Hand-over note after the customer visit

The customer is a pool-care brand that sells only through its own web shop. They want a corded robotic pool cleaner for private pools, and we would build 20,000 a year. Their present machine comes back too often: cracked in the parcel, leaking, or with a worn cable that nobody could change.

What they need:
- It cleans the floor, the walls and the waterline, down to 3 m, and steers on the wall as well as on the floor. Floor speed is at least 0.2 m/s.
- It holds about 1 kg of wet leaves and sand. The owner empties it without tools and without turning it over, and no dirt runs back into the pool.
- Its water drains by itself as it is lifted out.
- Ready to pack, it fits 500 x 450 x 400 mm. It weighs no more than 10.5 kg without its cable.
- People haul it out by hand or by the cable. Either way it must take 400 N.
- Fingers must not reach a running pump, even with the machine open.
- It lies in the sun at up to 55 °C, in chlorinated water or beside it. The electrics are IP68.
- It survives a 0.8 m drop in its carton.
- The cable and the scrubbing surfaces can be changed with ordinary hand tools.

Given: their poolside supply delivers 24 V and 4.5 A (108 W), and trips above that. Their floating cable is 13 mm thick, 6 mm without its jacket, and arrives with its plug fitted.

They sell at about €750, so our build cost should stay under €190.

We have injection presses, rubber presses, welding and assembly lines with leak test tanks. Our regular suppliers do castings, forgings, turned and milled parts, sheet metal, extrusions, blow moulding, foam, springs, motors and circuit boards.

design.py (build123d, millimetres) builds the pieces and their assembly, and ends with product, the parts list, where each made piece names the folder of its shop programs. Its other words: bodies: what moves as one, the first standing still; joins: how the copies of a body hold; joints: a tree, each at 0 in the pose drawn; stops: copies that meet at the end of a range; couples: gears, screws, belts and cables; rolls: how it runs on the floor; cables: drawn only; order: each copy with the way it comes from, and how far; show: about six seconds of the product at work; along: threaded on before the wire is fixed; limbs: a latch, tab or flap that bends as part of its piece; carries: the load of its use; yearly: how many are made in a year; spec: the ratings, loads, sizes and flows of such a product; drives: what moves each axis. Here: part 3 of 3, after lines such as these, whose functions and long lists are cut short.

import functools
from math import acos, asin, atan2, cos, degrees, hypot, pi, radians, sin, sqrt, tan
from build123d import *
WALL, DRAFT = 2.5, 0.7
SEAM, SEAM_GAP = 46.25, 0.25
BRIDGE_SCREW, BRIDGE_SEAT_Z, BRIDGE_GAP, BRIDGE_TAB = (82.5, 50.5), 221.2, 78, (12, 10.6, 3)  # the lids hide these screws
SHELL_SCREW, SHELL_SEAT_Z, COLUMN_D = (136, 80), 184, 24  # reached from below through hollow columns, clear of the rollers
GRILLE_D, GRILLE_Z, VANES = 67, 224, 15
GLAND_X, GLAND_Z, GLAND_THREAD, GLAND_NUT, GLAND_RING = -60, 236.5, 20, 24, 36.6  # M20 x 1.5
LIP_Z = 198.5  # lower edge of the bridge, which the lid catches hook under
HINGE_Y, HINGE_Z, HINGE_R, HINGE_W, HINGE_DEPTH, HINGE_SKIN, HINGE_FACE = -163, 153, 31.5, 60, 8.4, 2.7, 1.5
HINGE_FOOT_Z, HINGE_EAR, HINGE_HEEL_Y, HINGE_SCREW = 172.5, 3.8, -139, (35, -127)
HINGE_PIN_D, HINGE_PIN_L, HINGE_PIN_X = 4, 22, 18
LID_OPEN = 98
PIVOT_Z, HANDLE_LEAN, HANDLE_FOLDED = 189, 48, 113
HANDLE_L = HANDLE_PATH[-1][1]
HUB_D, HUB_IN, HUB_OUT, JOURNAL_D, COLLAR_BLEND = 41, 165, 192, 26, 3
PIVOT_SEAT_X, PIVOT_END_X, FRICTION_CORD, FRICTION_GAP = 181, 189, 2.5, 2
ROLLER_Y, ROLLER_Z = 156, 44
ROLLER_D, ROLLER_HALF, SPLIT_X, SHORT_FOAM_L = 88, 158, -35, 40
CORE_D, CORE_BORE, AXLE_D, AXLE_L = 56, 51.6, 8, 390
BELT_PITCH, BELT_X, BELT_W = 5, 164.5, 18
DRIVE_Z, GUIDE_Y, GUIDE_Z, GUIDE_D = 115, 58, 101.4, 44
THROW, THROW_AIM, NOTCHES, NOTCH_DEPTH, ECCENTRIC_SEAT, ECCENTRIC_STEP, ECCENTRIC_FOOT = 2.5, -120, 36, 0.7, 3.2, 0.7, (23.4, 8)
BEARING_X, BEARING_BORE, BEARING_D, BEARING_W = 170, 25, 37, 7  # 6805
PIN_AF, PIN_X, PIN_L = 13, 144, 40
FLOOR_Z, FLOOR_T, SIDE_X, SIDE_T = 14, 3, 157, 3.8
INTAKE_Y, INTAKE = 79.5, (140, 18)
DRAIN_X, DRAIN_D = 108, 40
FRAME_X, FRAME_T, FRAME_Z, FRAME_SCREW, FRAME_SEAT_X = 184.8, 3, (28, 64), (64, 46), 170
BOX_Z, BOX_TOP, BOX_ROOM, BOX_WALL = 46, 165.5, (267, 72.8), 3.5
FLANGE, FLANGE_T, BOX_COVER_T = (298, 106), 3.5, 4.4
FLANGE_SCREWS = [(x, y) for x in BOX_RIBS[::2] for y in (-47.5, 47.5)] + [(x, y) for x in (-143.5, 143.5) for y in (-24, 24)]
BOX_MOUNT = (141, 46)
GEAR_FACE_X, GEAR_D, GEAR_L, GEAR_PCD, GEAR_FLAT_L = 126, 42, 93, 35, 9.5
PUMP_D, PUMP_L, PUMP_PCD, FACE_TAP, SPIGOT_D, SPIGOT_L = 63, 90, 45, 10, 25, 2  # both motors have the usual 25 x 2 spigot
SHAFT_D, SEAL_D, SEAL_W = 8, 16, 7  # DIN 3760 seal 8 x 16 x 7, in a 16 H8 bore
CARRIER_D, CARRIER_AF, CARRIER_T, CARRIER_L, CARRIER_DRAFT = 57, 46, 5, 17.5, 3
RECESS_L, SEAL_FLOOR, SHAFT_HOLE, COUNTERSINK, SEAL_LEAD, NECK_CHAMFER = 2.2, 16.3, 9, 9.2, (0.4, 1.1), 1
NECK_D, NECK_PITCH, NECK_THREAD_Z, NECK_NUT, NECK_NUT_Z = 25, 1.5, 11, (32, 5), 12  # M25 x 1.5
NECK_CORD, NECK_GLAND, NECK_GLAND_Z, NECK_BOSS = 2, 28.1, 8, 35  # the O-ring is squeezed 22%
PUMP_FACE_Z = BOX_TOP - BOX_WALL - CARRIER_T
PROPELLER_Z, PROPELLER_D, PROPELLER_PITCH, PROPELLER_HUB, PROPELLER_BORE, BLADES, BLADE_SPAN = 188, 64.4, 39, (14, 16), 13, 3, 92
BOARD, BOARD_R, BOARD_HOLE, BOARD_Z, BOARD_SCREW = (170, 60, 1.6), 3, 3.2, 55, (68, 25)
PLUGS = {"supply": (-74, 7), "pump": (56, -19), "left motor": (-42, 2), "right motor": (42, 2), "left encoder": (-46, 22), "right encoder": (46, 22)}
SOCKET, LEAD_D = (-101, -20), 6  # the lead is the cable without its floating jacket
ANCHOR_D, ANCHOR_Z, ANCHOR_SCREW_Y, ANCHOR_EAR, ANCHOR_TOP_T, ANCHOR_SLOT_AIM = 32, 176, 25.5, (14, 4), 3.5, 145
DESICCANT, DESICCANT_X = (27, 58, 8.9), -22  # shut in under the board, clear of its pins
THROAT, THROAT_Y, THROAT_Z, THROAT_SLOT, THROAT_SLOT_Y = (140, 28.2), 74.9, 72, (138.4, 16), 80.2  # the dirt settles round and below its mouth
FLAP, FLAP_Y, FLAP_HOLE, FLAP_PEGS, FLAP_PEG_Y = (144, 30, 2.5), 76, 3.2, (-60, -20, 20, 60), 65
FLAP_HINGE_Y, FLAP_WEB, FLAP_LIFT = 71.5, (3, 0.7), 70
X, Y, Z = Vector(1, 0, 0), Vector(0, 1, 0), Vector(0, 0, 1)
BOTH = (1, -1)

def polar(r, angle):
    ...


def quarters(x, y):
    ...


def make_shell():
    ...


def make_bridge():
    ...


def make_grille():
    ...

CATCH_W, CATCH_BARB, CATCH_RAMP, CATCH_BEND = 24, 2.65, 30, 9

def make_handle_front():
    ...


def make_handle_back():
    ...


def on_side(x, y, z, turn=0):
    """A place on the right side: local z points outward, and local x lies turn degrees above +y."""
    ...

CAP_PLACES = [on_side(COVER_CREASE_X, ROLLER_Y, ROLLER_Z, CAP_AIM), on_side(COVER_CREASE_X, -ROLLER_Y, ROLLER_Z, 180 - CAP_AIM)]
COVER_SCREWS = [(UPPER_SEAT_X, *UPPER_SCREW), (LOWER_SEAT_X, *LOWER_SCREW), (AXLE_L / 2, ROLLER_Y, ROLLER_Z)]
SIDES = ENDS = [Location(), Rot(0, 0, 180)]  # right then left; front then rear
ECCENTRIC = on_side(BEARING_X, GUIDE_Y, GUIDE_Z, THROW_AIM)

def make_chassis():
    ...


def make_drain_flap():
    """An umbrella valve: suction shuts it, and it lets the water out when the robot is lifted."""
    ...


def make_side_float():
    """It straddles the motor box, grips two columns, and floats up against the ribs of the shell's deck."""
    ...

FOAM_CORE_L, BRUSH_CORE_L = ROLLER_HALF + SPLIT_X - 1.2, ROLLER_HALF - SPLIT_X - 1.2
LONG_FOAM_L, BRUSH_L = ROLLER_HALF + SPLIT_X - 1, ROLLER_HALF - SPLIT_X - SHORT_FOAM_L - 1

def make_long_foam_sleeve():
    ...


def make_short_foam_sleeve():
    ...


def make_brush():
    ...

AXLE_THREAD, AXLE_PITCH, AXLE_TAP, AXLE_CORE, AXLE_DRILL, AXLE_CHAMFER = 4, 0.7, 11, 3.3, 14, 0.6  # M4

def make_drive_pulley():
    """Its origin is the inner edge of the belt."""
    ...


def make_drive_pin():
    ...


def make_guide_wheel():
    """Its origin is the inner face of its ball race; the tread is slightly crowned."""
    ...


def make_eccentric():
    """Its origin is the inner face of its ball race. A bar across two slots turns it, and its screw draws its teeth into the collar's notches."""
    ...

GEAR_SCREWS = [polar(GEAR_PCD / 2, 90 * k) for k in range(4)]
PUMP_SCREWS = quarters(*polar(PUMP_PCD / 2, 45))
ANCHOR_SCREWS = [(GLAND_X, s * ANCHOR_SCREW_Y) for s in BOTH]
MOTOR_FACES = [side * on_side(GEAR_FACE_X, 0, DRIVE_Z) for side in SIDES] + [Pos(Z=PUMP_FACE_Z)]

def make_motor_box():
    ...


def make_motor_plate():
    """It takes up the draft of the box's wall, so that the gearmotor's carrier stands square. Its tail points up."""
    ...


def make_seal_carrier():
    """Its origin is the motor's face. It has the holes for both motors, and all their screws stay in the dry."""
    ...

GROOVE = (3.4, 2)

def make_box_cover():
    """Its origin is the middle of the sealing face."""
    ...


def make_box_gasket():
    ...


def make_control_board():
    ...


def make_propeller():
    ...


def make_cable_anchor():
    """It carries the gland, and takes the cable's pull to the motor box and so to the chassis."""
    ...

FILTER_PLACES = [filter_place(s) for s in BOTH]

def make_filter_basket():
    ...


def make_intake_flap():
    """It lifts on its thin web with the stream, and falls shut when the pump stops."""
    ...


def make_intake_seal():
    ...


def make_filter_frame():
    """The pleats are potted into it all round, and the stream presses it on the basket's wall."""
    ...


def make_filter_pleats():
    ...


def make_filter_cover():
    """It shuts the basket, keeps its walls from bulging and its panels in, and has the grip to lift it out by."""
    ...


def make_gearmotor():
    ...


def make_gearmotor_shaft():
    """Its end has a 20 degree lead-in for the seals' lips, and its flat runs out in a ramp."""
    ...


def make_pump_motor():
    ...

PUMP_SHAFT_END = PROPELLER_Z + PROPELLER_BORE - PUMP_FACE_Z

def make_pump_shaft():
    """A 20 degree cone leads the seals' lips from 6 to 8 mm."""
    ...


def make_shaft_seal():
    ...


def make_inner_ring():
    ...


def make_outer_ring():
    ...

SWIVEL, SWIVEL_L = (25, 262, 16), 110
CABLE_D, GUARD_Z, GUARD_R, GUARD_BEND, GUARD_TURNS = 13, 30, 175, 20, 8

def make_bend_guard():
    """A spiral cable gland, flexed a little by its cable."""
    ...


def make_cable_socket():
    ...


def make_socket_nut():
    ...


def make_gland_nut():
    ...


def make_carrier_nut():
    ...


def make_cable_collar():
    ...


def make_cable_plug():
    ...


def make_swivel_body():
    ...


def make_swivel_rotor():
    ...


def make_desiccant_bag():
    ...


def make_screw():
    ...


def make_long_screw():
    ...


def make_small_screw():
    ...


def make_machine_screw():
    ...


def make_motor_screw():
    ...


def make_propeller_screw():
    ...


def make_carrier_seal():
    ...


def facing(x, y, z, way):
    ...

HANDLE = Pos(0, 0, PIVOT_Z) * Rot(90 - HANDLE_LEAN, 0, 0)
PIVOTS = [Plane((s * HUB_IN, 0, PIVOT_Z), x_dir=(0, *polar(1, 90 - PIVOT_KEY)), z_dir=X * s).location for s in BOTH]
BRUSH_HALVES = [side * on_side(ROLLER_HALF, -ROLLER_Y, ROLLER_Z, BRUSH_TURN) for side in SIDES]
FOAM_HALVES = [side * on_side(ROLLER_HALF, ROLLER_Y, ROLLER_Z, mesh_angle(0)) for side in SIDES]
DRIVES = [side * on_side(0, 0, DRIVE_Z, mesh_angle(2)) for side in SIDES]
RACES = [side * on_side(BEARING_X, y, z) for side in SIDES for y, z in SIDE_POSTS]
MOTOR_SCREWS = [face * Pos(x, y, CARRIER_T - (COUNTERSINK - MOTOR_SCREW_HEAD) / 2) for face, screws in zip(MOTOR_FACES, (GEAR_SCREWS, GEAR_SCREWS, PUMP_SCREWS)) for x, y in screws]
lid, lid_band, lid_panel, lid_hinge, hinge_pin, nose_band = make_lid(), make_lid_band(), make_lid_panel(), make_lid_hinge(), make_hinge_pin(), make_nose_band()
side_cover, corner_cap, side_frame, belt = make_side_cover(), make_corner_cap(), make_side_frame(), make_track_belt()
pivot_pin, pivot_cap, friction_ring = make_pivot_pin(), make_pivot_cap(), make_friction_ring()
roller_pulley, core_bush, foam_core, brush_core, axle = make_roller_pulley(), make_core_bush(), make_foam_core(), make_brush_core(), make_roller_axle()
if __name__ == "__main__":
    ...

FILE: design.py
    long_foam, short_foam, brush = make_long_foam_sleeve(), make_short_foam_sleeve(), make_brush()
    drive_pulley, drive_pin, guide_wheel, inner_ring, outer_ring = make_drive_pulley(), make_drive_pin(), make_guide_wheel(), make_inner_ring(), make_outer_ring()
    gearmotor, gearmotor_shaft, seal, motor_screw = make_gearmotor(), make_gearmotor_shaft(), make_shaft_seal(), make_motor_screw()
    carrier, carrier_seal, carrier_nut, motor_plate = make_seal_carrier(), make_carrier_seal(), make_carrier_nut(), make_motor_plate()
    basket, filter_cover, filter_frame, pleats = make_filter_basket(), make_filter_cover(), make_filter_frame(), make_filter_pleats()
    intake_flap, intake_seal, drain_flap, side_float, eccentric = make_intake_flap(), make_intake_seal(), make_drain_flap(), make_side_float(), make_eccentric()
    screw, long_screw, small_screw, machine_screw = make_screw(), make_long_screw(), make_small_screw(), make_machine_screw()
    assembly = Compound(children=[
        Location() * make_chassis(),  # Chassis-1
        *[side * side_frame for side in SIDES],  # Side frame
        *[side * on_side(FRAME_SEAT_X + WALL, s * FRAME_SCREW[0], FRAME_SCREW[1]) * screw for side in SIDES for s in BOTH],  # Frame screw
        *[Pos(s * DRAIN_X, 0, FLOOR_Z) * drain_flap for s in BOTH],  # Drain flap
        *[end * Pos(0, -THROAT_Y, FLOOR_Z + FLOOR_T) * intake_seal for end in ENDS],  # Intake seal
        *[side * side_float for side in SIDES],  # Side float
        Location() * make_motor_box(),  # Motor box-1
        Pos(0, 0, BOX_Z) * make_box_cover(),  # Box cover-1
        Pos(0, 0, BOX_Z - GROOVE[1] / 2) * make_box_gasket(),  # Box gasket-1
        *[facing(x, y, BOX_Z - BOX_COVER_T, -Z) * screw for x, y in FLANGE_SCREWS],  # Flange screw
        *[Pos(x, y, BOX_Z + FLANGE_T) * long_screw for x, y in quarters(*BOX_MOUNT)],  # Box screw
        Pos(0, 0, BOARD_Z) * make_control_board(),  # Control board-1
        *[Pos(x, y, BOARD_Z + BOARD[2]) * small_screw for x, y in quarters(*BOARD_SCREW)],  # Board screw
        Pos(DESICCANT_X, 0, BOX_Z) * make_desiccant_bag(),  # Desiccant bag-1
        *[face * gearmotor for face in MOTOR_FACES[:2]],  # Gearmotor
        *[drive * Pos(Z=GEAR_FACE_X) * gearmotor_shaft for drive in DRIVES],  # Gearmotor shaft
        Pos(0, 0, PUMP_FACE_Z) * make_pump_motor(),  # Pump motor-1
        Pos(0, 0, PUMP_FACE_Z) * make_pump_shaft(),  # Pump shaft-1
        *[face * carrier for face in MOTOR_FACES],  # Seal carrier
        *[face * Pos(Z=SEAL_FLOOR - k * SEAL_W) * seal for face in MOTOR_FACES for k in (1, 2)],  # Shaft seal
        *[place * motor_screw for place in MOTOR_SCREWS],  # Motor screw
        *[face * Pos(Z=CARRIER_T) * motor_plate for face in MOTOR_FACES[:2]],  # Motor plate
        *[face * Pos(Z=NECK_GLAND_Z + NECK_CORD / 2 + 0.2) * carrier_seal for face in MOTOR_FACES],  # Carrier seal
        *[face * Pos(Z=NECK_NUT_Z + NECK_NUT[1]) * carrier_nut for face in MOTOR_FACES],  # Carrier nut
        Pos(0, 0, PROPELLER_Z) * make_propeller(),  # Propeller-1
        Pos(0, 0, PROPELLER_Z + PROPELLER_HUB[1]) * make_propeller_screw(),  # Propeller screw-1
        Pos(*SOCKET, BOX_TOP) * make_cable_socket(),  # Cable socket-1
        Pos(*SOCKET, BOX_TOP - BOX_WALL) * make_socket_nut(),  # Socket nut-1
        Pos(*SOCKET, BOX_TOP) * Rot(0, 0, -90) * make_cable_plug(),  # Cable plug-1
        Pos(GLAND_X, 0, 0) * make_cable_anchor(),  # Cable anchor-1
        *[Pos(x, y, ANCHOR_Z + ANCHOR_EAR[1]) * screw for x, y in ANCHOR_SCREWS],  # Anchor screw
        *[drive * Pos(Z=PIN_X) * drive_pin for drive in DRIVES],  # Drive pin
        *[drive * Pos(Z=BELT_X) * drive_pulley for drive in DRIVES],  # Drive pulley
        *[race * guide_wheel for k, race in enumerate(RACES) if k % 3],  # Guide wheel
        *[race * inner_ring for race in RACES],  # Bearing inner ring
        *[race * outer_ring for race in RACES],  # Bearing outer ring
        *[side * ECCENTRIC * eccentric for side in SIDES],  # Eccentric
        *[side * ECCENTRIC * Pos(THROW, 0, -ECCENTRIC_STEP) * screw for side in SIDES],  # Eccentric screw
        *[side * on_side(BELT_X, 0, 0) * belt for side in SIDES],  # Track belt
        *[end * on_side(0, -ROLLER_Y, ROLLER_Z) * axle for end in ENDS],  # Roller axle
        *[half * roller_pulley for half in BRUSH_HALVES + FOAM_HALVES],  # Roller pulley
        *[half * brush_core for half in BRUSH_HALVES],  # Brush core
        *[half * foam_core for half in FOAM_HALVES],  # Foam core
        *[half * Pos(Z=-length) * Rot(180, 0, 0) * core_bush for halves, length in ((BRUSH_HALVES, BRUSH_CORE_L), (FOAM_HALVES, FOAM_CORE_L)) for half in halves],  # Core bush
        *[half * Pos(Z=-SHORT_FOAM_L) * brush for half in BRUSH_HALVES],  # Brush
        *[half * Pos(Z=-SHORT_FOAM_L) * short_foam for half in BRUSH_HALVES],  # Short foam sleeve
        *[half * Pos(Z=-LONG_FOAM_L) * long_foam for half in FOAM_HALVES],  # Long foam sleeve
        *[end * basket for end in ENDS],  # Filter basket
        *[end * Pos(0, -FLAP_Y, THROAT_Z) * intake_flap for end in ENDS],  # Intake flap
        *[end * place * filter_frame for end in ENDS for place in FILTER_PLACES],  # Filter frame
        *[end * place * pleats for end in ENDS for place in FILTER_PLACES],  # Filter pleats
        *[end * filter_cover for end in ENDS],  # Filter cover
        Location() * make_shell(),  # Shell-1
        *[facing(x, y, SHELL_SEAT_Z - 1.2 * WALL, -Z) * long_screw for x, y in quarters(*SHELL_SCREW)],  # Shell screw
        *[end * nose_band for end in ENDS],  # Nose band
        Location() * make_bridge(),  # Bridge-1
        *[Pos(x, y, BRIDGE_SEAT_Z + BRIDGE_TAB[2]) * small_screw for x, y in quarters(*BRIDGE_SCREW)],  # Bridge screw
        Pos(0, 0, GRILLE_Z) * make_grille(),  # Grille-1
        Pos(GLAND_X, 0, GLAND_Z) * make_bend_guard(),  # Bend guard-1
        Pos(GLAND_X, 0, GLAND_Z - ANCHOR_TOP_T) * make_gland_nut(),  # Gland nut-1
        Pos(GLAND_X, 0, GLAND_Z - 18) * make_cable_collar(),  # Cable collar-1
        facing(*SWIVEL, -X) * make_swivel_body(),  # Swivel body-1
        facing(*SWIVEL, -X) * make_swivel_rotor(),  # Swivel rotor-1
        *[end * lid for end in ENDS],  # Lid
        *[end * lid_band for end in ENDS],  # Lid band
        *[end * lid_panel for end in ENDS],  # Lid panel
        *[end * on_side(0, HINGE_Y, HINGE_Z) * lid_hinge for end in ENDS],  # Lid hinge
        *[end * facing(s * HINGE_PIN_X, HINGE_Y, HINGE_Z, X * s) * hinge_pin for end in ENDS for s in BOTH],  # Hinge pin

        *[end * facing(s * HINGE_SCREW[0], HINGE_SCREW[1], HINGE_FOOT_Z - HINGE_EAR / 2, -Z) * screw for end in ENDS for s in BOTH],  # Hinge screw
        *[side * side_cover for side in SIDES],  # Side cover
        *[side * place * corner_cap for side in SIDES for place in CAP_PLACES],  # Corner cap
        *[side * on_side(x + WALL, s * y, z) * screw for side in SIDES for x, y, z in COVER_SCREWS[:2] for s in BOTH],  # Cover screw
        *[side * on_side(AXLE_L / 2 + WALL, s * ROLLER_Y, ROLLER_Z) * machine_screw for side in SIDES for s in BOTH],  # Axle screw
        HANDLE * make_handle_front(),  # Handle front-1
        HANDLE * make_handle_back(),  # Handle back-1
        *[pivot * pivot_pin for pivot in PIVOTS],  # Pivot pin
        *[pivot * Pos(Z=PIVOT_SEAT_X + FRICTION_GAP / 2 - HUB_IN) * friction_ring for pivot in PIVOTS],  # Friction ring
        *[pivot * Pos(Z=2.8) * screw for pivot in PIVOTS],  # Pivot screw
        *[pivot * Pos(Z=HUB_OUT - HUB_IN) * pivot_cap for pivot in PIVOTS],  # Pivot cap
    ])


# ---------------------------------------------------------------- product

NAVY, PALE, BLACK, WHITE, GREY = "#1c2848 plastic", "#c3d0dc plastic", "#161618 plastic", "#e8e6df plastic", "#5a5e66 plastic"
STAINLESS = "stainless steel 316"


def made(material, finish, *names, **more):
    return {name: {"folder": name.lower().replace(" ", "_"), "material": material, "finish": finish, **more} for name in names}


def bought(what, *names, **more):
    return {name: {"bought": what, **more} for name in names}


def thread(male, d, pitch, start, end):
    return {"male": male, "d": d, "pitch": pitch, "from": list(start), "to": list(end)}


def face_threads(screws):
    return [thread(False, 4, 0.7, (x, y, 0), (x, y, -FACE_TAP)) for x, y in screws]


def copies(name, *numbers):
    return [f"{name}-{n}" for n in numbers]


def all_of(name, count):
    return copies(name, *range(1, count + 1))


GEARMOTOR = "brushed DC gear motor 42 mm, 24 V 15 W, 51:1, 56 rpm, 1.8 N m, hard-chromed stainless shaft, with Hall encoder and suppression capacitors"
PUMP_MOTOR = "brushed DC motor 63 mm, 24 V 50 W, 2800 rpm, 0.17 N m, hard-chromed stainless shaft in two 608 bearings, with thermal switch and suppression capacitors"
PIECES = {
    **made("ASA", NAVY, "Shell", "Lid", "Side cover", "Handle front", "Handle back", "Bridge"),
    **made("ASA", PALE, "Lid band", "Lid panel", "Nose band", "Pivot cap"),
    **made("ASA", BLACK, "Grille"),
    **made("ABS", "#2a2c30 plastic", "Chassis", "Side frame", "Foam core", "Brush core", "Filter frame"),
    **made("acetal (POM)", WHITE, "Drive pulley", "Guide wheel", "Pivot pin", "Eccentric"),
    **made("acetal (POM)", BLACK, "Roller pulley", "Core bush"),
    **made("PP-GF30", BLACK, "Motor box", "Box cover", "Motor plate", "Cable anchor", "Lid hinge"),
    **made("PP-GF30", "#e6d9a8 plastic", "Propeller"),
    **made("PP", GREY, "Filter basket", "Filter cover"),
    **made("TPU", BLACK, "Corner cap"),
    **made("rubber EPDM", "black rubber", "Brush", "Drain flap"),
    **made("rubber NBR", "black rubber", "Box gasket"),
    **made("silicone", "#9fb4c4 rubber", "Intake flap"),
    **made("foam", "#77777a foam", "Long foam sleeve", "Short foam sleeve"),  # PVA sponge
    **made("foam", "#2a2c30 foam", "Intake seal"),  # EPDM sponge
    **made("foam", "#f2f2ee foam", "Side float"),  # closed-cell polystyrene foam
    **made(STAINLESS, "stainless steel", "Drive pin"),
    **made("brass CW617N", "nickel", "Seal carrier", threads=[thread(True, NECK_D, NECK_PITCH, (0, 0, CARRIER_L), (0, 0, NECK_THREAD_Z))]),
    **made(STAINLESS, "stainless steel", "Roller axle", threads=[thread(False, AXLE_THREAD, AXLE_PITCH, (0, 0, s * AXLE_L / 2), (0, 0, s * (AXLE_L / 2 - AXLE_TAP))) for s in BOTH]),
    **made("FR4", "green", "Control board"),
    **bought(GEARMOTOR, "Gearmotor", finish="zinc steel", grams=480, threads=face_threads(GEAR_SCREWS)),
    **bought(GEARMOTOR, "Gearmotor shaft", finish="stainless steel", material=STAINLESS, grams=14),
    **bought(PUMP_MOTOR, "Pump motor", finish="blackened steel", grams=1050, threads=face_threads(PUMP_SCREWS)),
    **bought(PUMP_MOTOR, "Pump shaft", finish="stainless steel", material=STAINLESS, grams=17, threads=[thread(False, 3, 0.5, (0, 0, PUMP_SHAFT_END), (0, 0, PUMP_SHAFT_END - 8))]),
    # Two seals stand one behind the other on each shaft, with grease between them
    **bought("double-lip pressure shaft seal 8x16x7, 3 bar at 3000 rpm, NBR with stainless spring", "Shaft seal", finish="black rubber", material="rubber NBR", grams=2),
    **bought("nickel-plated brass lock nut M25x1.5 with locking patch", "Carrier nut", finish="nickel", material="brass CW617N", grams=17, threads=[thread(False, NECK_D, NECK_PITCH, (0, 0, 0), (0, 0, -NECK_NUT[1]))]),
    **bought("timing belt HTD 900-5M, 18 wide, polyurethane with aramid cords", "Track belt", finish=BLACK, material="TPU", grams=55),
    **bought("BEARING 6805", "Bearing inner ring", "Bearing outer ring", material=STAINLESS),  # sealed on both sides
    **bought("pleated polyester filter cloth, 5 micron, 8 mm pleats, cut to 199 x 92", "Filter pleats", finish="#f0efe8 fabric", material="fabric", grams=16),
    **bought("stop collar for 13 mm cable, moulded on by the cable's maker", "Cable collar", finish=BLACK, material="PA6", grams=1),
    **bought("spiral cable gland M20x1.5 for 13 mm cable", "Bend guard", finish=BLACK, material="PA6", grams=22, threads=[thread(True, GLAND_THREAD, 1.5, (0, 0, 0), (0, 0, -10))]),
    **bought("IP68 panel socket M16x1.5, 2 poles, 24 V 10 A, with its seal", "Cable socket", finish=BLACK, material="PA6", grams=12,
             threads=[thread(True, 16, 1.5, (0, 0, 0), (0, 0, -12)), thread(True, 16, 1, (0, 0, 3), (0, 0, 12))]),
    **bought("nylon lock nut M16x1.5", "Socket nut", finish=BLACK, material="PA6", grams=1, threads=[thread(False, 16, 1.5, (0, 0, 0), (0, 0, -4))]),
    **bought("nylon lock nut M20x1.5", "Gland nut", finish=BLACK, material="PA6", grams=2, threads=[thread(False, GLAND_THREAD, 1.5, (0, 0, 0), (0, 0, -5))]),
    **bought("IP68 keyed angle plug with screw collar, 2 poles, 24 V 10 A", "Cable plug", finish=WHITE, material="PA6", grams=14, threads=[thread(False, 16, 1, (0, 0, 4), (0, 0, 12))]),
    **bought("floating cable swivel with slip rings, 2 poles, 24 V 5 A", "Swivel body", "Swivel rotor", finish=GREY, material="PP", grams=40),
    **bought("silica gel pack 10 g", "Desiccant bag", finish="#c9a66b card", material="card", grams=10),
    **bought("TAPPING 4.2x13", "Frame screw", "Flange screw", "Cover screw", "Pivot screw", "Hinge screw", "Anchor screw", "Eccentric screw", material=STAINLESS, finish="stainless steel"),
    **bought("TAPPING 4.2x19", "Box screw", "Shell screw", material=STAINLESS, finish="stainless steel"),
    **bought("TAPPING 2.9x9.5", "Board screw", "Bridge screw", material=STAINLESS, finish="stainless steel"),
    **bought("ISO10642 M4x12 with locking patch", "Motor screw", material=STAINLESS, finish="stainless steel"),
    **bought("ISO7045 M4x12 with locking patch", "Axle screw", material=STAINLESS, finish="stainless steel"),
    **bought("ISO7045 M3x8 with locking patch", "Propeller screw", material=STAINLESS, finish="stainless steel"),
    **bought("ORING 25x2", "Carrier seal", material="rubber EPDM"),
    **bought("ISO2338 4x22", "Hinge pin", material=STAINLESS, finish="stainless steel"),
    **bought("ORING 26x2.5", "Friction ring", material="rubber EPDM"),
}

BODIES, JOINTS, JOINS, COUPLES, STOPS, LIMBS = {"frame": []}, [], [], [], [], []


def hinge(name, members, at, axis=(1, 0, 0), **more):
    BODIES[name] = members
    JOINTS.append({"name": name, "type": "hinge", "on": "frame", "moves": name, "at": list(at), "axis": list(axis), **more})


def join(how, first, *others):
    JOINS.extend([first, other, how] for other in others)


ROLLER_WHEELS = []
for n, side, s, brush_end, foam_end in ((1, "right", 1, "front", "rear"), (2, "left", -1, "rear", "front")):
    track, belt_name, races = f"{side} track", f"Track belt-{n}", [3 * n - 2, 3 * n - 1, 3 * n]
    hinge(track, [f"Gearmotor shaft-{n}", f"Drive pin-{n}", f"Drive pulley-{n}", f"Bearing outer ring-{races[0]}"], (s * BEARING_X, 0, DRIVE_Z))
    join("snap", f"Drive pulley-{n}", f"Bearing outer ring-{races[0]}")
    for k, end, way in ((1, foam_end, 1), (2, brush_end, -1)):
        wheel, ring, name = f"Guide wheel-{2 * n - 2 + k}", f"Bearing outer ring-{races[k]}", f"{end} {side} guide wheel"
        hinge(name, [wheel, ring], (s * BEARING_X, s * way * GUIDE_Y, GUIDE_Z))
        join("snap", wheel, ring)
        COUPLES.append({"follows": name, "drive": track, "between": [wheel, f"Drive pulley-{n}"], "belt": belt_name, "crossed": True})
    for end, way, k, core, sleeves in ((brush_end, -1, n, f"Brush core-{n}", [f"Short foam sleeve-{n}", f"Brush-{n}"]), (foam_end, 1, n + 2, f"Foam core-{n}", [f"Long foam sleeve-{n}"])):
        name, fitted = f"{end} {side} roller", [f"Roller pulley-{k}", f"Core bush-{k}", *sleeves]
        hinge(name, [core, *fitted], (s * ROLLER_HALF, s * way * ROLLER_Y, ROLLER_Z))
        join("press", core, *fitted[:3])  # the foam is stretched on; so is the brush, which its core's pegs key
        COUPLES.append({"follows": name, "drive": track, "between": [fitted[0], f"Drive pulley-{n}"], "belt": belt_name})
        ROLLER_WHEELS.append([name, sleeves[0]])
    join("snap", f"Side cover-{n}", *copies("Corner cap", 2 * n - 1, 2 * n))
    join("snap", f"Pivot pin-{n}", f"Pivot cap-{n}")
    join("snap", "Chassis-1", f"Drain flap-{n}")
    join("snap", f"Eccentric-{n}", f"Bearing inner ring-{races[1]}")
    join("press", "Chassis-1", f"Side float-{n}")

for n, end, s in ((1, "front", 1), (2, "rear", -1)):
    hinge(f"{end} lid", [f"Lid-{n}", f"Lid band-{n}", f"Lid panel-{n}", f"Lid hinge-{n}", *copies("Hinge screw", 2 * n - 1, 2 * n)], (0, s * HINGE_Y, HINGE_Z), (s, 0, 0),
          range=[0, LID_OPEN], after={f"{end} catch": CATCH_BEND}, holds_by="hand")
    LIMBS.append({"name": f"{end} catch", "of": f"Lid-{n}", "box": [[-CATCH_W / 2 - 1, -SEAM - 3, LIP_Z - 8], [CATCH_W / 2 + 1, -SEAM + CATCH_BARB + 0.5, LIP_Z + 16]],
                  "at": [0, -s * (SEAM + 1), LIP_Z + 16], "axis": [-s, 0, 0], "range": [0, CATCH_BEND]})
    LIMBS.append({"name": f"{end} intake flap", "of": f"Intake flap-{n}", "box": [[-FLAP[0] / 2 - 1, -FLAP[1] / 2 - 1, -1], [FLAP[0] / 2 + 1, FLAP_Y - FLAP_HINGE_Y, FLAP[2] + 1]],
                  "at": [0, -s * FLAP_HINGE_Y, THROAT_Z + FLAP_WEB[1] / 2], "axis": [-s, 0, 0], "range": [0, FLAP_LIFT]})
    STOPS += [{"joint": f"{end} lid", "at": 0, "between": [f"Lid band-{n}", "Shell-1"]}, {"joint": f"{end} lid", "at": LID_OPEN, "between": [f"Lid hinge-{n}", "Shell-1"]}]
    join("weld", f"Lid-{n}", f"Lid band-{n}", f"Lid panel-{n}")
    join("weld", "Shell-1", f"Nose band-{n}")
    join("snap", f"Filter basket-{n}", f"Intake flap-{n}", f"Filter cover-{n}")
    for k in (2 * n - 1, 2 * n):
        join("glue", f"Filter frame-{k}", f"Filter pleats-{k}")  # potted in polyurethane
    join("rests", f"Filter basket-{n}", "Chassis-1")
    join("press", "Chassis-1", f"Intake seal-{n}")

hinge("pump", ["Pump shaft-1", "Propeller-1", "Propeller screw-1"], (0, 0, PUMP_FACE_Z), (0, 0, 1))
hinge("cable swivel", ["Swivel rotor-1"], SWIVEL)
HANDLE_RANGE = [-HANDLE_LEAN, HANDLE_FOLDED - HANDLE_LEAN]
hinge("handle", ["Handle front-1", "Handle back-1"], (0, 0, PIVOT_Z), (-1, 0, 0), range=HANDLE_RANGE, holds_by=["Friction ring-1", "Handle front-1"])
STOPS += [{"joint": "handle", "at": at, "between": ["Handle front-1", "Pivot pin-1"]} for at in HANDLE_RANGE]
join("weld", "Handle front-1", "Handle back-1")
for n in (1, 2, 3):
    join("press", f"Seal carrier-{n}", *copies("Shaft seal", 2 * n - 1, 2 * n))
join("snap", "Bridge-1", "Grille-1")


def put(names, way=None, travel=30):
    step = {"put": [names] if isinstance(names, str) else names}
    return step if way is None else {**step, "from": list(way), "travel": travel}


def group(name, *steps):
    return {"group": name, "steps": list(steps)}


def lid_groups(n):
    out = X * BOTH[n - 1]
    return [group(f"lid {n}", put(f"Lid-{n}"), put(f"Lid band-{n}", Z), put(f"Lid panel-{n}", Z)),
            group(f"hinge {n}", put(f"Lid hinge-{n}"), put(f"Hinge pin-{2 * n - 1}", out), put(f"Hinge pin-{2 * n}", -out))]


def filter_steps(n):
    steps = [put(f"Filter basket-{n}"), put(f"Intake flap-{n}", Z, 120)]
    for k, place in enumerate(FILTER_PLACES, 2 * n - 1):
        wall = Plane(ENDS[n - 1] * place)
        yield group(f"panel {k}", put(f"Filter frame-{k}"), put(f"Filter pleats-{k}", wall.z_dir))
        steps.append(put(f"@panel {k}", wall.y_dir, 110))
    yield group(f"filter {n}", *steps, put(f"Filter cover-{n}", Z))
    yield put(f"@filter {n}", Z, 200)


def roller_steps(n):
    """Roller n, front or rear: its brush half belongs to track n, its foam half to the other."""
    out, other = X * BOTH[n - 1], 3 - n
    return [
        group(f"brush half {n}", put(f"Brush core-{n}"), put(f"Brush-{n}", -out, 170), put(f"Short foam sleeve-{n}", out, 50), put(f"Roller pulley-{n}", out), put(f"Core bush-{n}", -out)),
        group(f"foam half {n}", put(f"Foam core-{other}"), put(f"Long foam sleeve-{other}", -out, 130), put(f"Roller pulley-{other + 2}", -out), put(f"Core bush-{other + 2}", out)),
        group(f"roller {n}", put(f"Roller axle-{n}"), put(f"@brush half {n}", out, 240), put(f"@foam half {n}", -out, 170)),
        put(f"@roller {n}", -Y * BOTH[n - 1], 90)]


def motor_steps(n):
    """The seals go into the carrier on the bench, and the shaft enters them from behind, in plain sight."""
    out, motor = Plane(MOTOR_FACES[n - 1]).z_dir, ["Pump motor-1", "Pump shaft-1"] if n == 3 else [f"Gearmotor-{n}", f"Gearmotor shaft-{n}"]
    return [group(f"motor {n}", put(f"Seal carrier-{n}"), put(f"Shaft seal-{2 * n - 1}", -out), put(f"Shaft seal-{2 * n}", -out), put(motor, -out, 50),
                  put(copies("Motor screw", *range(4 * n - 3, 4 * n + 1)), out), *([] if n == 3 else [put(f"Motor plate-{n}", out)])),
            put("@motor 3", -Z, 165) if n == 3 else {"put": [f"@motor {n}"], "path": [list(out * -28), [0, 0, -110]]},
            put(f"Carrier seal-{n}", out), put(f"Carrier nut-{n}", out)]


def wheel_group(race, wheel, way, *more):
    return group(f"wheel {race}", put(wheel), put([f"Bearing inner ring-{race}", f"Bearing outer ring-{race}"], way), *more)


def track_steps(n):
    out = X * BOTH[n - 1]
    return [put(f"Drive pin-{n}", out, 50), wheel_group(3 * n - 2, f"Drive pulley-{n}", -out), put(f"@wheel {3 * n - 2}", out),
            wheel_group(3 * n, f"Guide wheel-{2 * n}", out), put(f"@wheel {3 * n}", out), put(f"Side frame-{n}", out, 40), put(copies("Frame screw", 2 * n - 1, 2 * n), out)]


def cover_steps(n):
    out = X * BOTH[n - 1]
    # The belt goes on slack; then the eccentric with its wheel is turned up to about 70 N of belt tension
    return [{"put": [f"Track belt-{n}"], "in_place": "wound"}, wheel_group(3 * n - 1, f"Guide wheel-{2 * n - 1}", out, put(f"Eccentric-{n}", -out)),
            put(f"@wheel {3 * n - 1}", out), put(f"Eccentric screw-{n}", out),
            group(f"cover {n}", put(f"Side cover-{n}"), put(copies("Corner cap", 2 * n - 1, 2 * n), out)), put(f"@cover {n}", out, 50),
            put(copies("Cover screw", *range(4 * n - 3, 4 * n + 1)) + copies("Axle screw", 2 * n - 1, 2 * n), out)]


def pivot_steps(n):
    out = X * BOTH[n - 1]
    return [group(f"pivot {n}", put(f"Pivot pin-{n}"), put(f"Friction ring-{n}", -out)), put(f"@pivot {n}", out, 40), put(f"Pivot screw-{n}", out, 45), put(f"Pivot cap-{n}", out)]


def each(steps):
    return [step for n in (1, 2) for step in steps(n)]


# The cable comes finished, with its gland, collar, lock nut and plug on it. Its lead enters the anchor by the slot, and either end passes the bridge's ring.
# To change it: open the lids, take out the four bridge screws, slide the bridge up the cable, and undo the plug and the two anchor screws.
ORDER = [
    group("box floor", put("Box cover-1"), put("Box gasket-1", Z), put("Desiccant bag-1", Z), put("Control board-1", Z), put(all_of("Board screw", 4), Z)),
    group("motor unit", put("Motor box-1"), put("Cable socket-1", Z), put("Socket nut-1", -Z, 125), *each(motor_steps), *motor_steps(3),
          put("@box floor", -Z), put(all_of("Flange screw", len(FLANGE_SCREWS)), -Z), put("Propeller-1", Z), put("Propeller screw-1", Z)),
    put("Chassis-1"), put(all_of("Drain flap", 2), -Z), put(all_of("Intake seal", 2), Z, 180),
    put("@motor unit", Z, 150), put(all_of("Box screw", 4), Z, 140), put(all_of("Side float", 2), Z, 90),
    group("cable end", put("Cable anchor-1"), put("Gland nut-1", -Z, 70)), put("@cable end", Z), put(all_of("Anchor screw", 2), Z, 60), put("Cable plug-1", Z),
    *each(track_steps), *each(roller_steps), *each(cover_steps),
    *each(filter_steps), *each(lid_groups),
    group("outlet", put("Bridge-1"), put("Grille-1", Z)),
    group("top", put("Shell-1"), put("Nose band-1", -Y), put("Nose band-2", Y), put("@outlet", Z, 70), put(all_of("Bridge screw", 4), Z),
          put("@lid 1", Z, 60), put("@lid 2", Z, 60), put("@hinge 1", -Z, 100), put("@hinge 2", -Z, 100), put(all_of("Hinge screw", 4), -Z, 100)),
    put("@top", Z, 150), put(all_of("Shell screw", 4), -Z, 190),
    group("gland", put("Bend guard-1"), put("Cable collar-1", -Z)), put("@gland", Z),
    group("loop handle", put("Handle back-1"), put("Handle front-1", (0, -cos(radians(HANDLE_LEAN)), sin(radians(HANDLE_LEAN))), 60)), put("@loop handle", Z, 90),
    *each(pivot_steps), put(["Swivel body-1", "Swivel rotor-1"], Z),
]


def cable(d, finish, *points):
    return {"d": d, "finish": finish, "through": [["frame", list(at), list(way)] for at, way in points]}


PLUG_Z, DOWN = BOARD_Z + BOARD[2], (0, 0, -1)
POLES = ((-1, "red rubber"), (1, "black rubber"))
GUARD_END = (GLAND_X + GUARD_R - polar(GUARD_R, GUARD_BEND)[0], 0, GLAND_Z + GUARD_Z + polar(GUARD_R, GUARD_BEND)[1])


def motor_lead(finish, x, y, pole):
    """From a gearmotor's tail, out along its underside and back to its plug."""
    out, y = x / abs(x), y + 1.25 * pole
    return cable(1.6, finish, ((x, y, DRIVE_Z - 17.5), DOWN), ((x + 10 * out, y, 88), (out, 0, 0)), ((x + 40 * out, y, 88), (out, 0, 0)), ((x + 47 * out, y, 81), DOWN),
                 ((x + 40 * out, y, 74), (-out, 0, 0)), ((x + 8 * out, y, 74), (-out, 0, 0)), ((x, y, PLUG_Z + 9), DOWN), ((x, y, PLUG_Z), DOWN))


# Rails. 24 V, 4.5 A comes from the poolside supply, whose switch is the only stop and whose overload trip opens at 4.5 A, by the floating cable,
# swivel, plug and socket to J1, and on through a 6.3 A fuse (a last resort against a wrong supply), the polarity guard Q2 and the shunt R40.
# 5 V, 0.1 A (U1) feeds both encoders; 3.3 V, 0.03 A (U2) feeds the controller and the gyro: together 0.04 A from the rail.
# Pump motor: rated 2.7 A; it takes 2.55 A with clean filters (0.16 N m with its seals), and its rating with clogged ones. Low-side switch Q1 with a shunt, two leads to J2.
# Left and right gearmotor: 0.9 A, limited to 1.9 A, bridges U5 and U6, two leads each to J3 and J4.
# Running, at the most: 2.5 + 2 x 0.9 + 0.04 = 4.34 A. The comparators U10 cut Q1's gate whenever the rail or the pump passes 4.37 A, without the controller:
# the pump gives way to the tracks. With both at their rating it may take 2.5 A, with both at their limit 0.5 A, and a jammed propeller is held at the limit.
# The Hall encoders: four-core leads to J5 and J6. The gyro U4 is on the board. There are no brakes, fans or outside sensors.
# Each lead in the box has a loop, so that it is plugged in while the cover is still off.
CABLES = [
    cable(CABLE_D, "#b4b6bc rubber", ((GLAND_X, 0, GLAND_Z - 18), (0, 0, 1)), ((GLAND_X, 0, GLAND_Z + GUARD_Z), (0, 0, 1)), (GUARD_END, (sin(radians(GUARD_BEND)), 0, cos(radians(GUARD_BEND)))),
          ((-8, 11, 359), (0.9, 0.4, 0)), ((50, 42, 330), (0.66, 0.45, -0.6)), ((126, 108, 237), (0.42, 0.5, -0.75)), ((135, 150, 192), (-0.1, 0.66, -0.75)),
          ((112, 188, 138), (-0.4, 0.25, -0.88)), ((94, 195, 88), (-0.15, 0.25, -0.95)), ((82, 230, 36), (-0.35, 0.72, -0.6)), (SWIVEL, (-1, 0, 0))),
    cable(LEAD_D, "#b4b6bc rubber", ((GLAND_X, 0, GLAND_Z - 18), DOWN), ((GLAND_X + polar(ANCHOR_D / 2, ANCHOR_SLOT_AIM)[0], polar(ANCHOR_D / 2, ANCHOR_SLOT_AIM)[1], 193), (-0.72, 0.5, -0.48)),
          ((-88, 14, 187), (-1, -0.1, -0.1)), ((SOCKET[0], SOCKET[1] + 18, BOX_TOP + 20), (0, -1, 0))),
    *[cable(2, finish, ((SOCKET[0] + 2 * k, SOCKET[1] - 3, BOX_TOP - 12), DOWN), ((SOCKET[0] + 2 * k, -28, DRIVE_Z), DOWN),
            ((-112 - 1.2 * k, -10, 86), (0, 1, -0.2)), ((-94, PLUGS["supply"][1] + 1.2 * k, 83), (1, 0, 0)),
            ((PLUGS["supply"][0] + 2 * k, PLUGS["supply"][1], PLUG_Z + 12), DOWN), ((PLUGS["supply"][0] + 2 * k, PLUGS["supply"][1], PLUG_Z), DOWN)) for k, finish in POLES],
    *[cable(2, finish, ((*polar(PUMP_D / 2, -48 + 4 * k), PUMP_FACE_Z - PUMP_L + 14), (0.8, -0.6, 0)), ((60, -30 + 1.2 * k, 84), (1, 0, 0)), ((104 - 1.2 * k, -21, 84), (0, 1, 0)),
            ((80, -12 - 1.2 * k, 83), (-1, 0, 0)), ((PLUGS["pump"][0] + 2 * k, PLUGS["pump"][1], PLUG_Z + 12), DOWN),
            ((PLUGS["pump"][0] + 2 * k, PLUGS["pump"][1], PLUG_Z), DOWN)) for k, finish in POLES],
    *[motor_lead(finish, *PLUGS[f"{side} motor"], k) for side in ("right", "left") for k, finish in POLES],
    *[cable(3, "grey rubber", ((s * 42, 12, DRIVE_Z - 13.5), (0, 0.67, -0.74)), ((s * 62, 29, 88), (s, 0, 0)), ((s * 104, 19, 82), (0, -1, -0.3)), ((s * 82, 11, 79), (-s, 0, 0)),
            ((*PLUGS[f"{side} encoder"], PLUG_Z + 8), DOWN), ((*PLUGS[f"{side} encoder"], PLUG_Z), DOWN)) for side, s in (("right", 1), ("left", -1))],
]

product = {
    "name": "Corded robotic pool cleaner",
    "yearly": 20000,
    "pieces": PIECES,
    "bodies": BODIES,
    "joins": JOINS,
    "joints": JOINTS,
    "stops": STOPS,
    "limbs": LIMBS,
    "couples": COUPLES,
    # 56 rpm on 36 teeth turns the 88 mm rollers at 50 rpm: 0.23 m/s
    "drives": [*({"joint": f"{side} track", "by": [f"Gearmotor-{n}", f"Gearmotor shaft-{n}"], "rated": 1.8, "peak": 4, "speed": 336} for n, side in ((1, "right"), (2, "left"))),
               {"joint": "pump", "by": ["Pump motor-1", "Pump shaft-1"], "rated": 0.17, "peak": 0.26, "speed": 16800}],  # its peak is that of the board's current limit
    "rolls": {"along": [0, -1, 0], "wheels": ROLLER_WHEELS, "driven_by": "front right roller"},
    "carries": [{"on": all_of("Filter basket", 2), "newtons": 10}],  # wet leaves and sand
    "cables": CABLES,
    "order": ORDER,
    "show": [{"move": {"handle": HANDLE_RANGE[1], "pump": 720, "front intake flap": FLAP_LIFT, "rear intake flap": FLAP_LIFT}, "seconds": 1.2},
             {"move": {"right track": 400, "left track": 400, "pump": 3600, "cable swivel": 180}, "seconds": 2, "steady": True},
             {"move": {"right track": 0, "left track": 0, "pump": 5760}, "seconds": 1.6, "steady": True},
             {"move": {"front catch": CATCH_BEND, "handle": 0, "front intake flap": 0, "rear intake flap": 0}, "seconds": 0.6},
             {"move": {"front lid": LID_OPEN}, "seconds": 1}],
    "spec": {"size": [405, None, None], "grams": 9500, "volts": 24, "watts": 108, "ip": 68, "depth_m": 3, "use": "outdoor, wet", "ambient": 55,
             "loads": [{"on": "Handle back-1", "newtons": 400, "way": [0, *polar(1, 90 - HANDLE_LEAN)], "at": list((HANDLE * Pos(Y=HANDLE_L - 23)).position)},
                       {"on": "Cable anchor-1", "newtons": 400, "way": [0, 0, 1], "at": [GLAND_X, 0, GLAND_Z]}],  # hauled out by its cable
             "flows": [{"of": "water", "bar": 0.05, "in": [0, s * INTAKE_Y, FLOOR_Z], "out": [20, 0, GRILLE_Z - 10], "open": {f"{end} intake flap": FLAP_LIFT}, "bore": 5}
                       for end, s in (("front", -1), ("rear", 1))]},
}
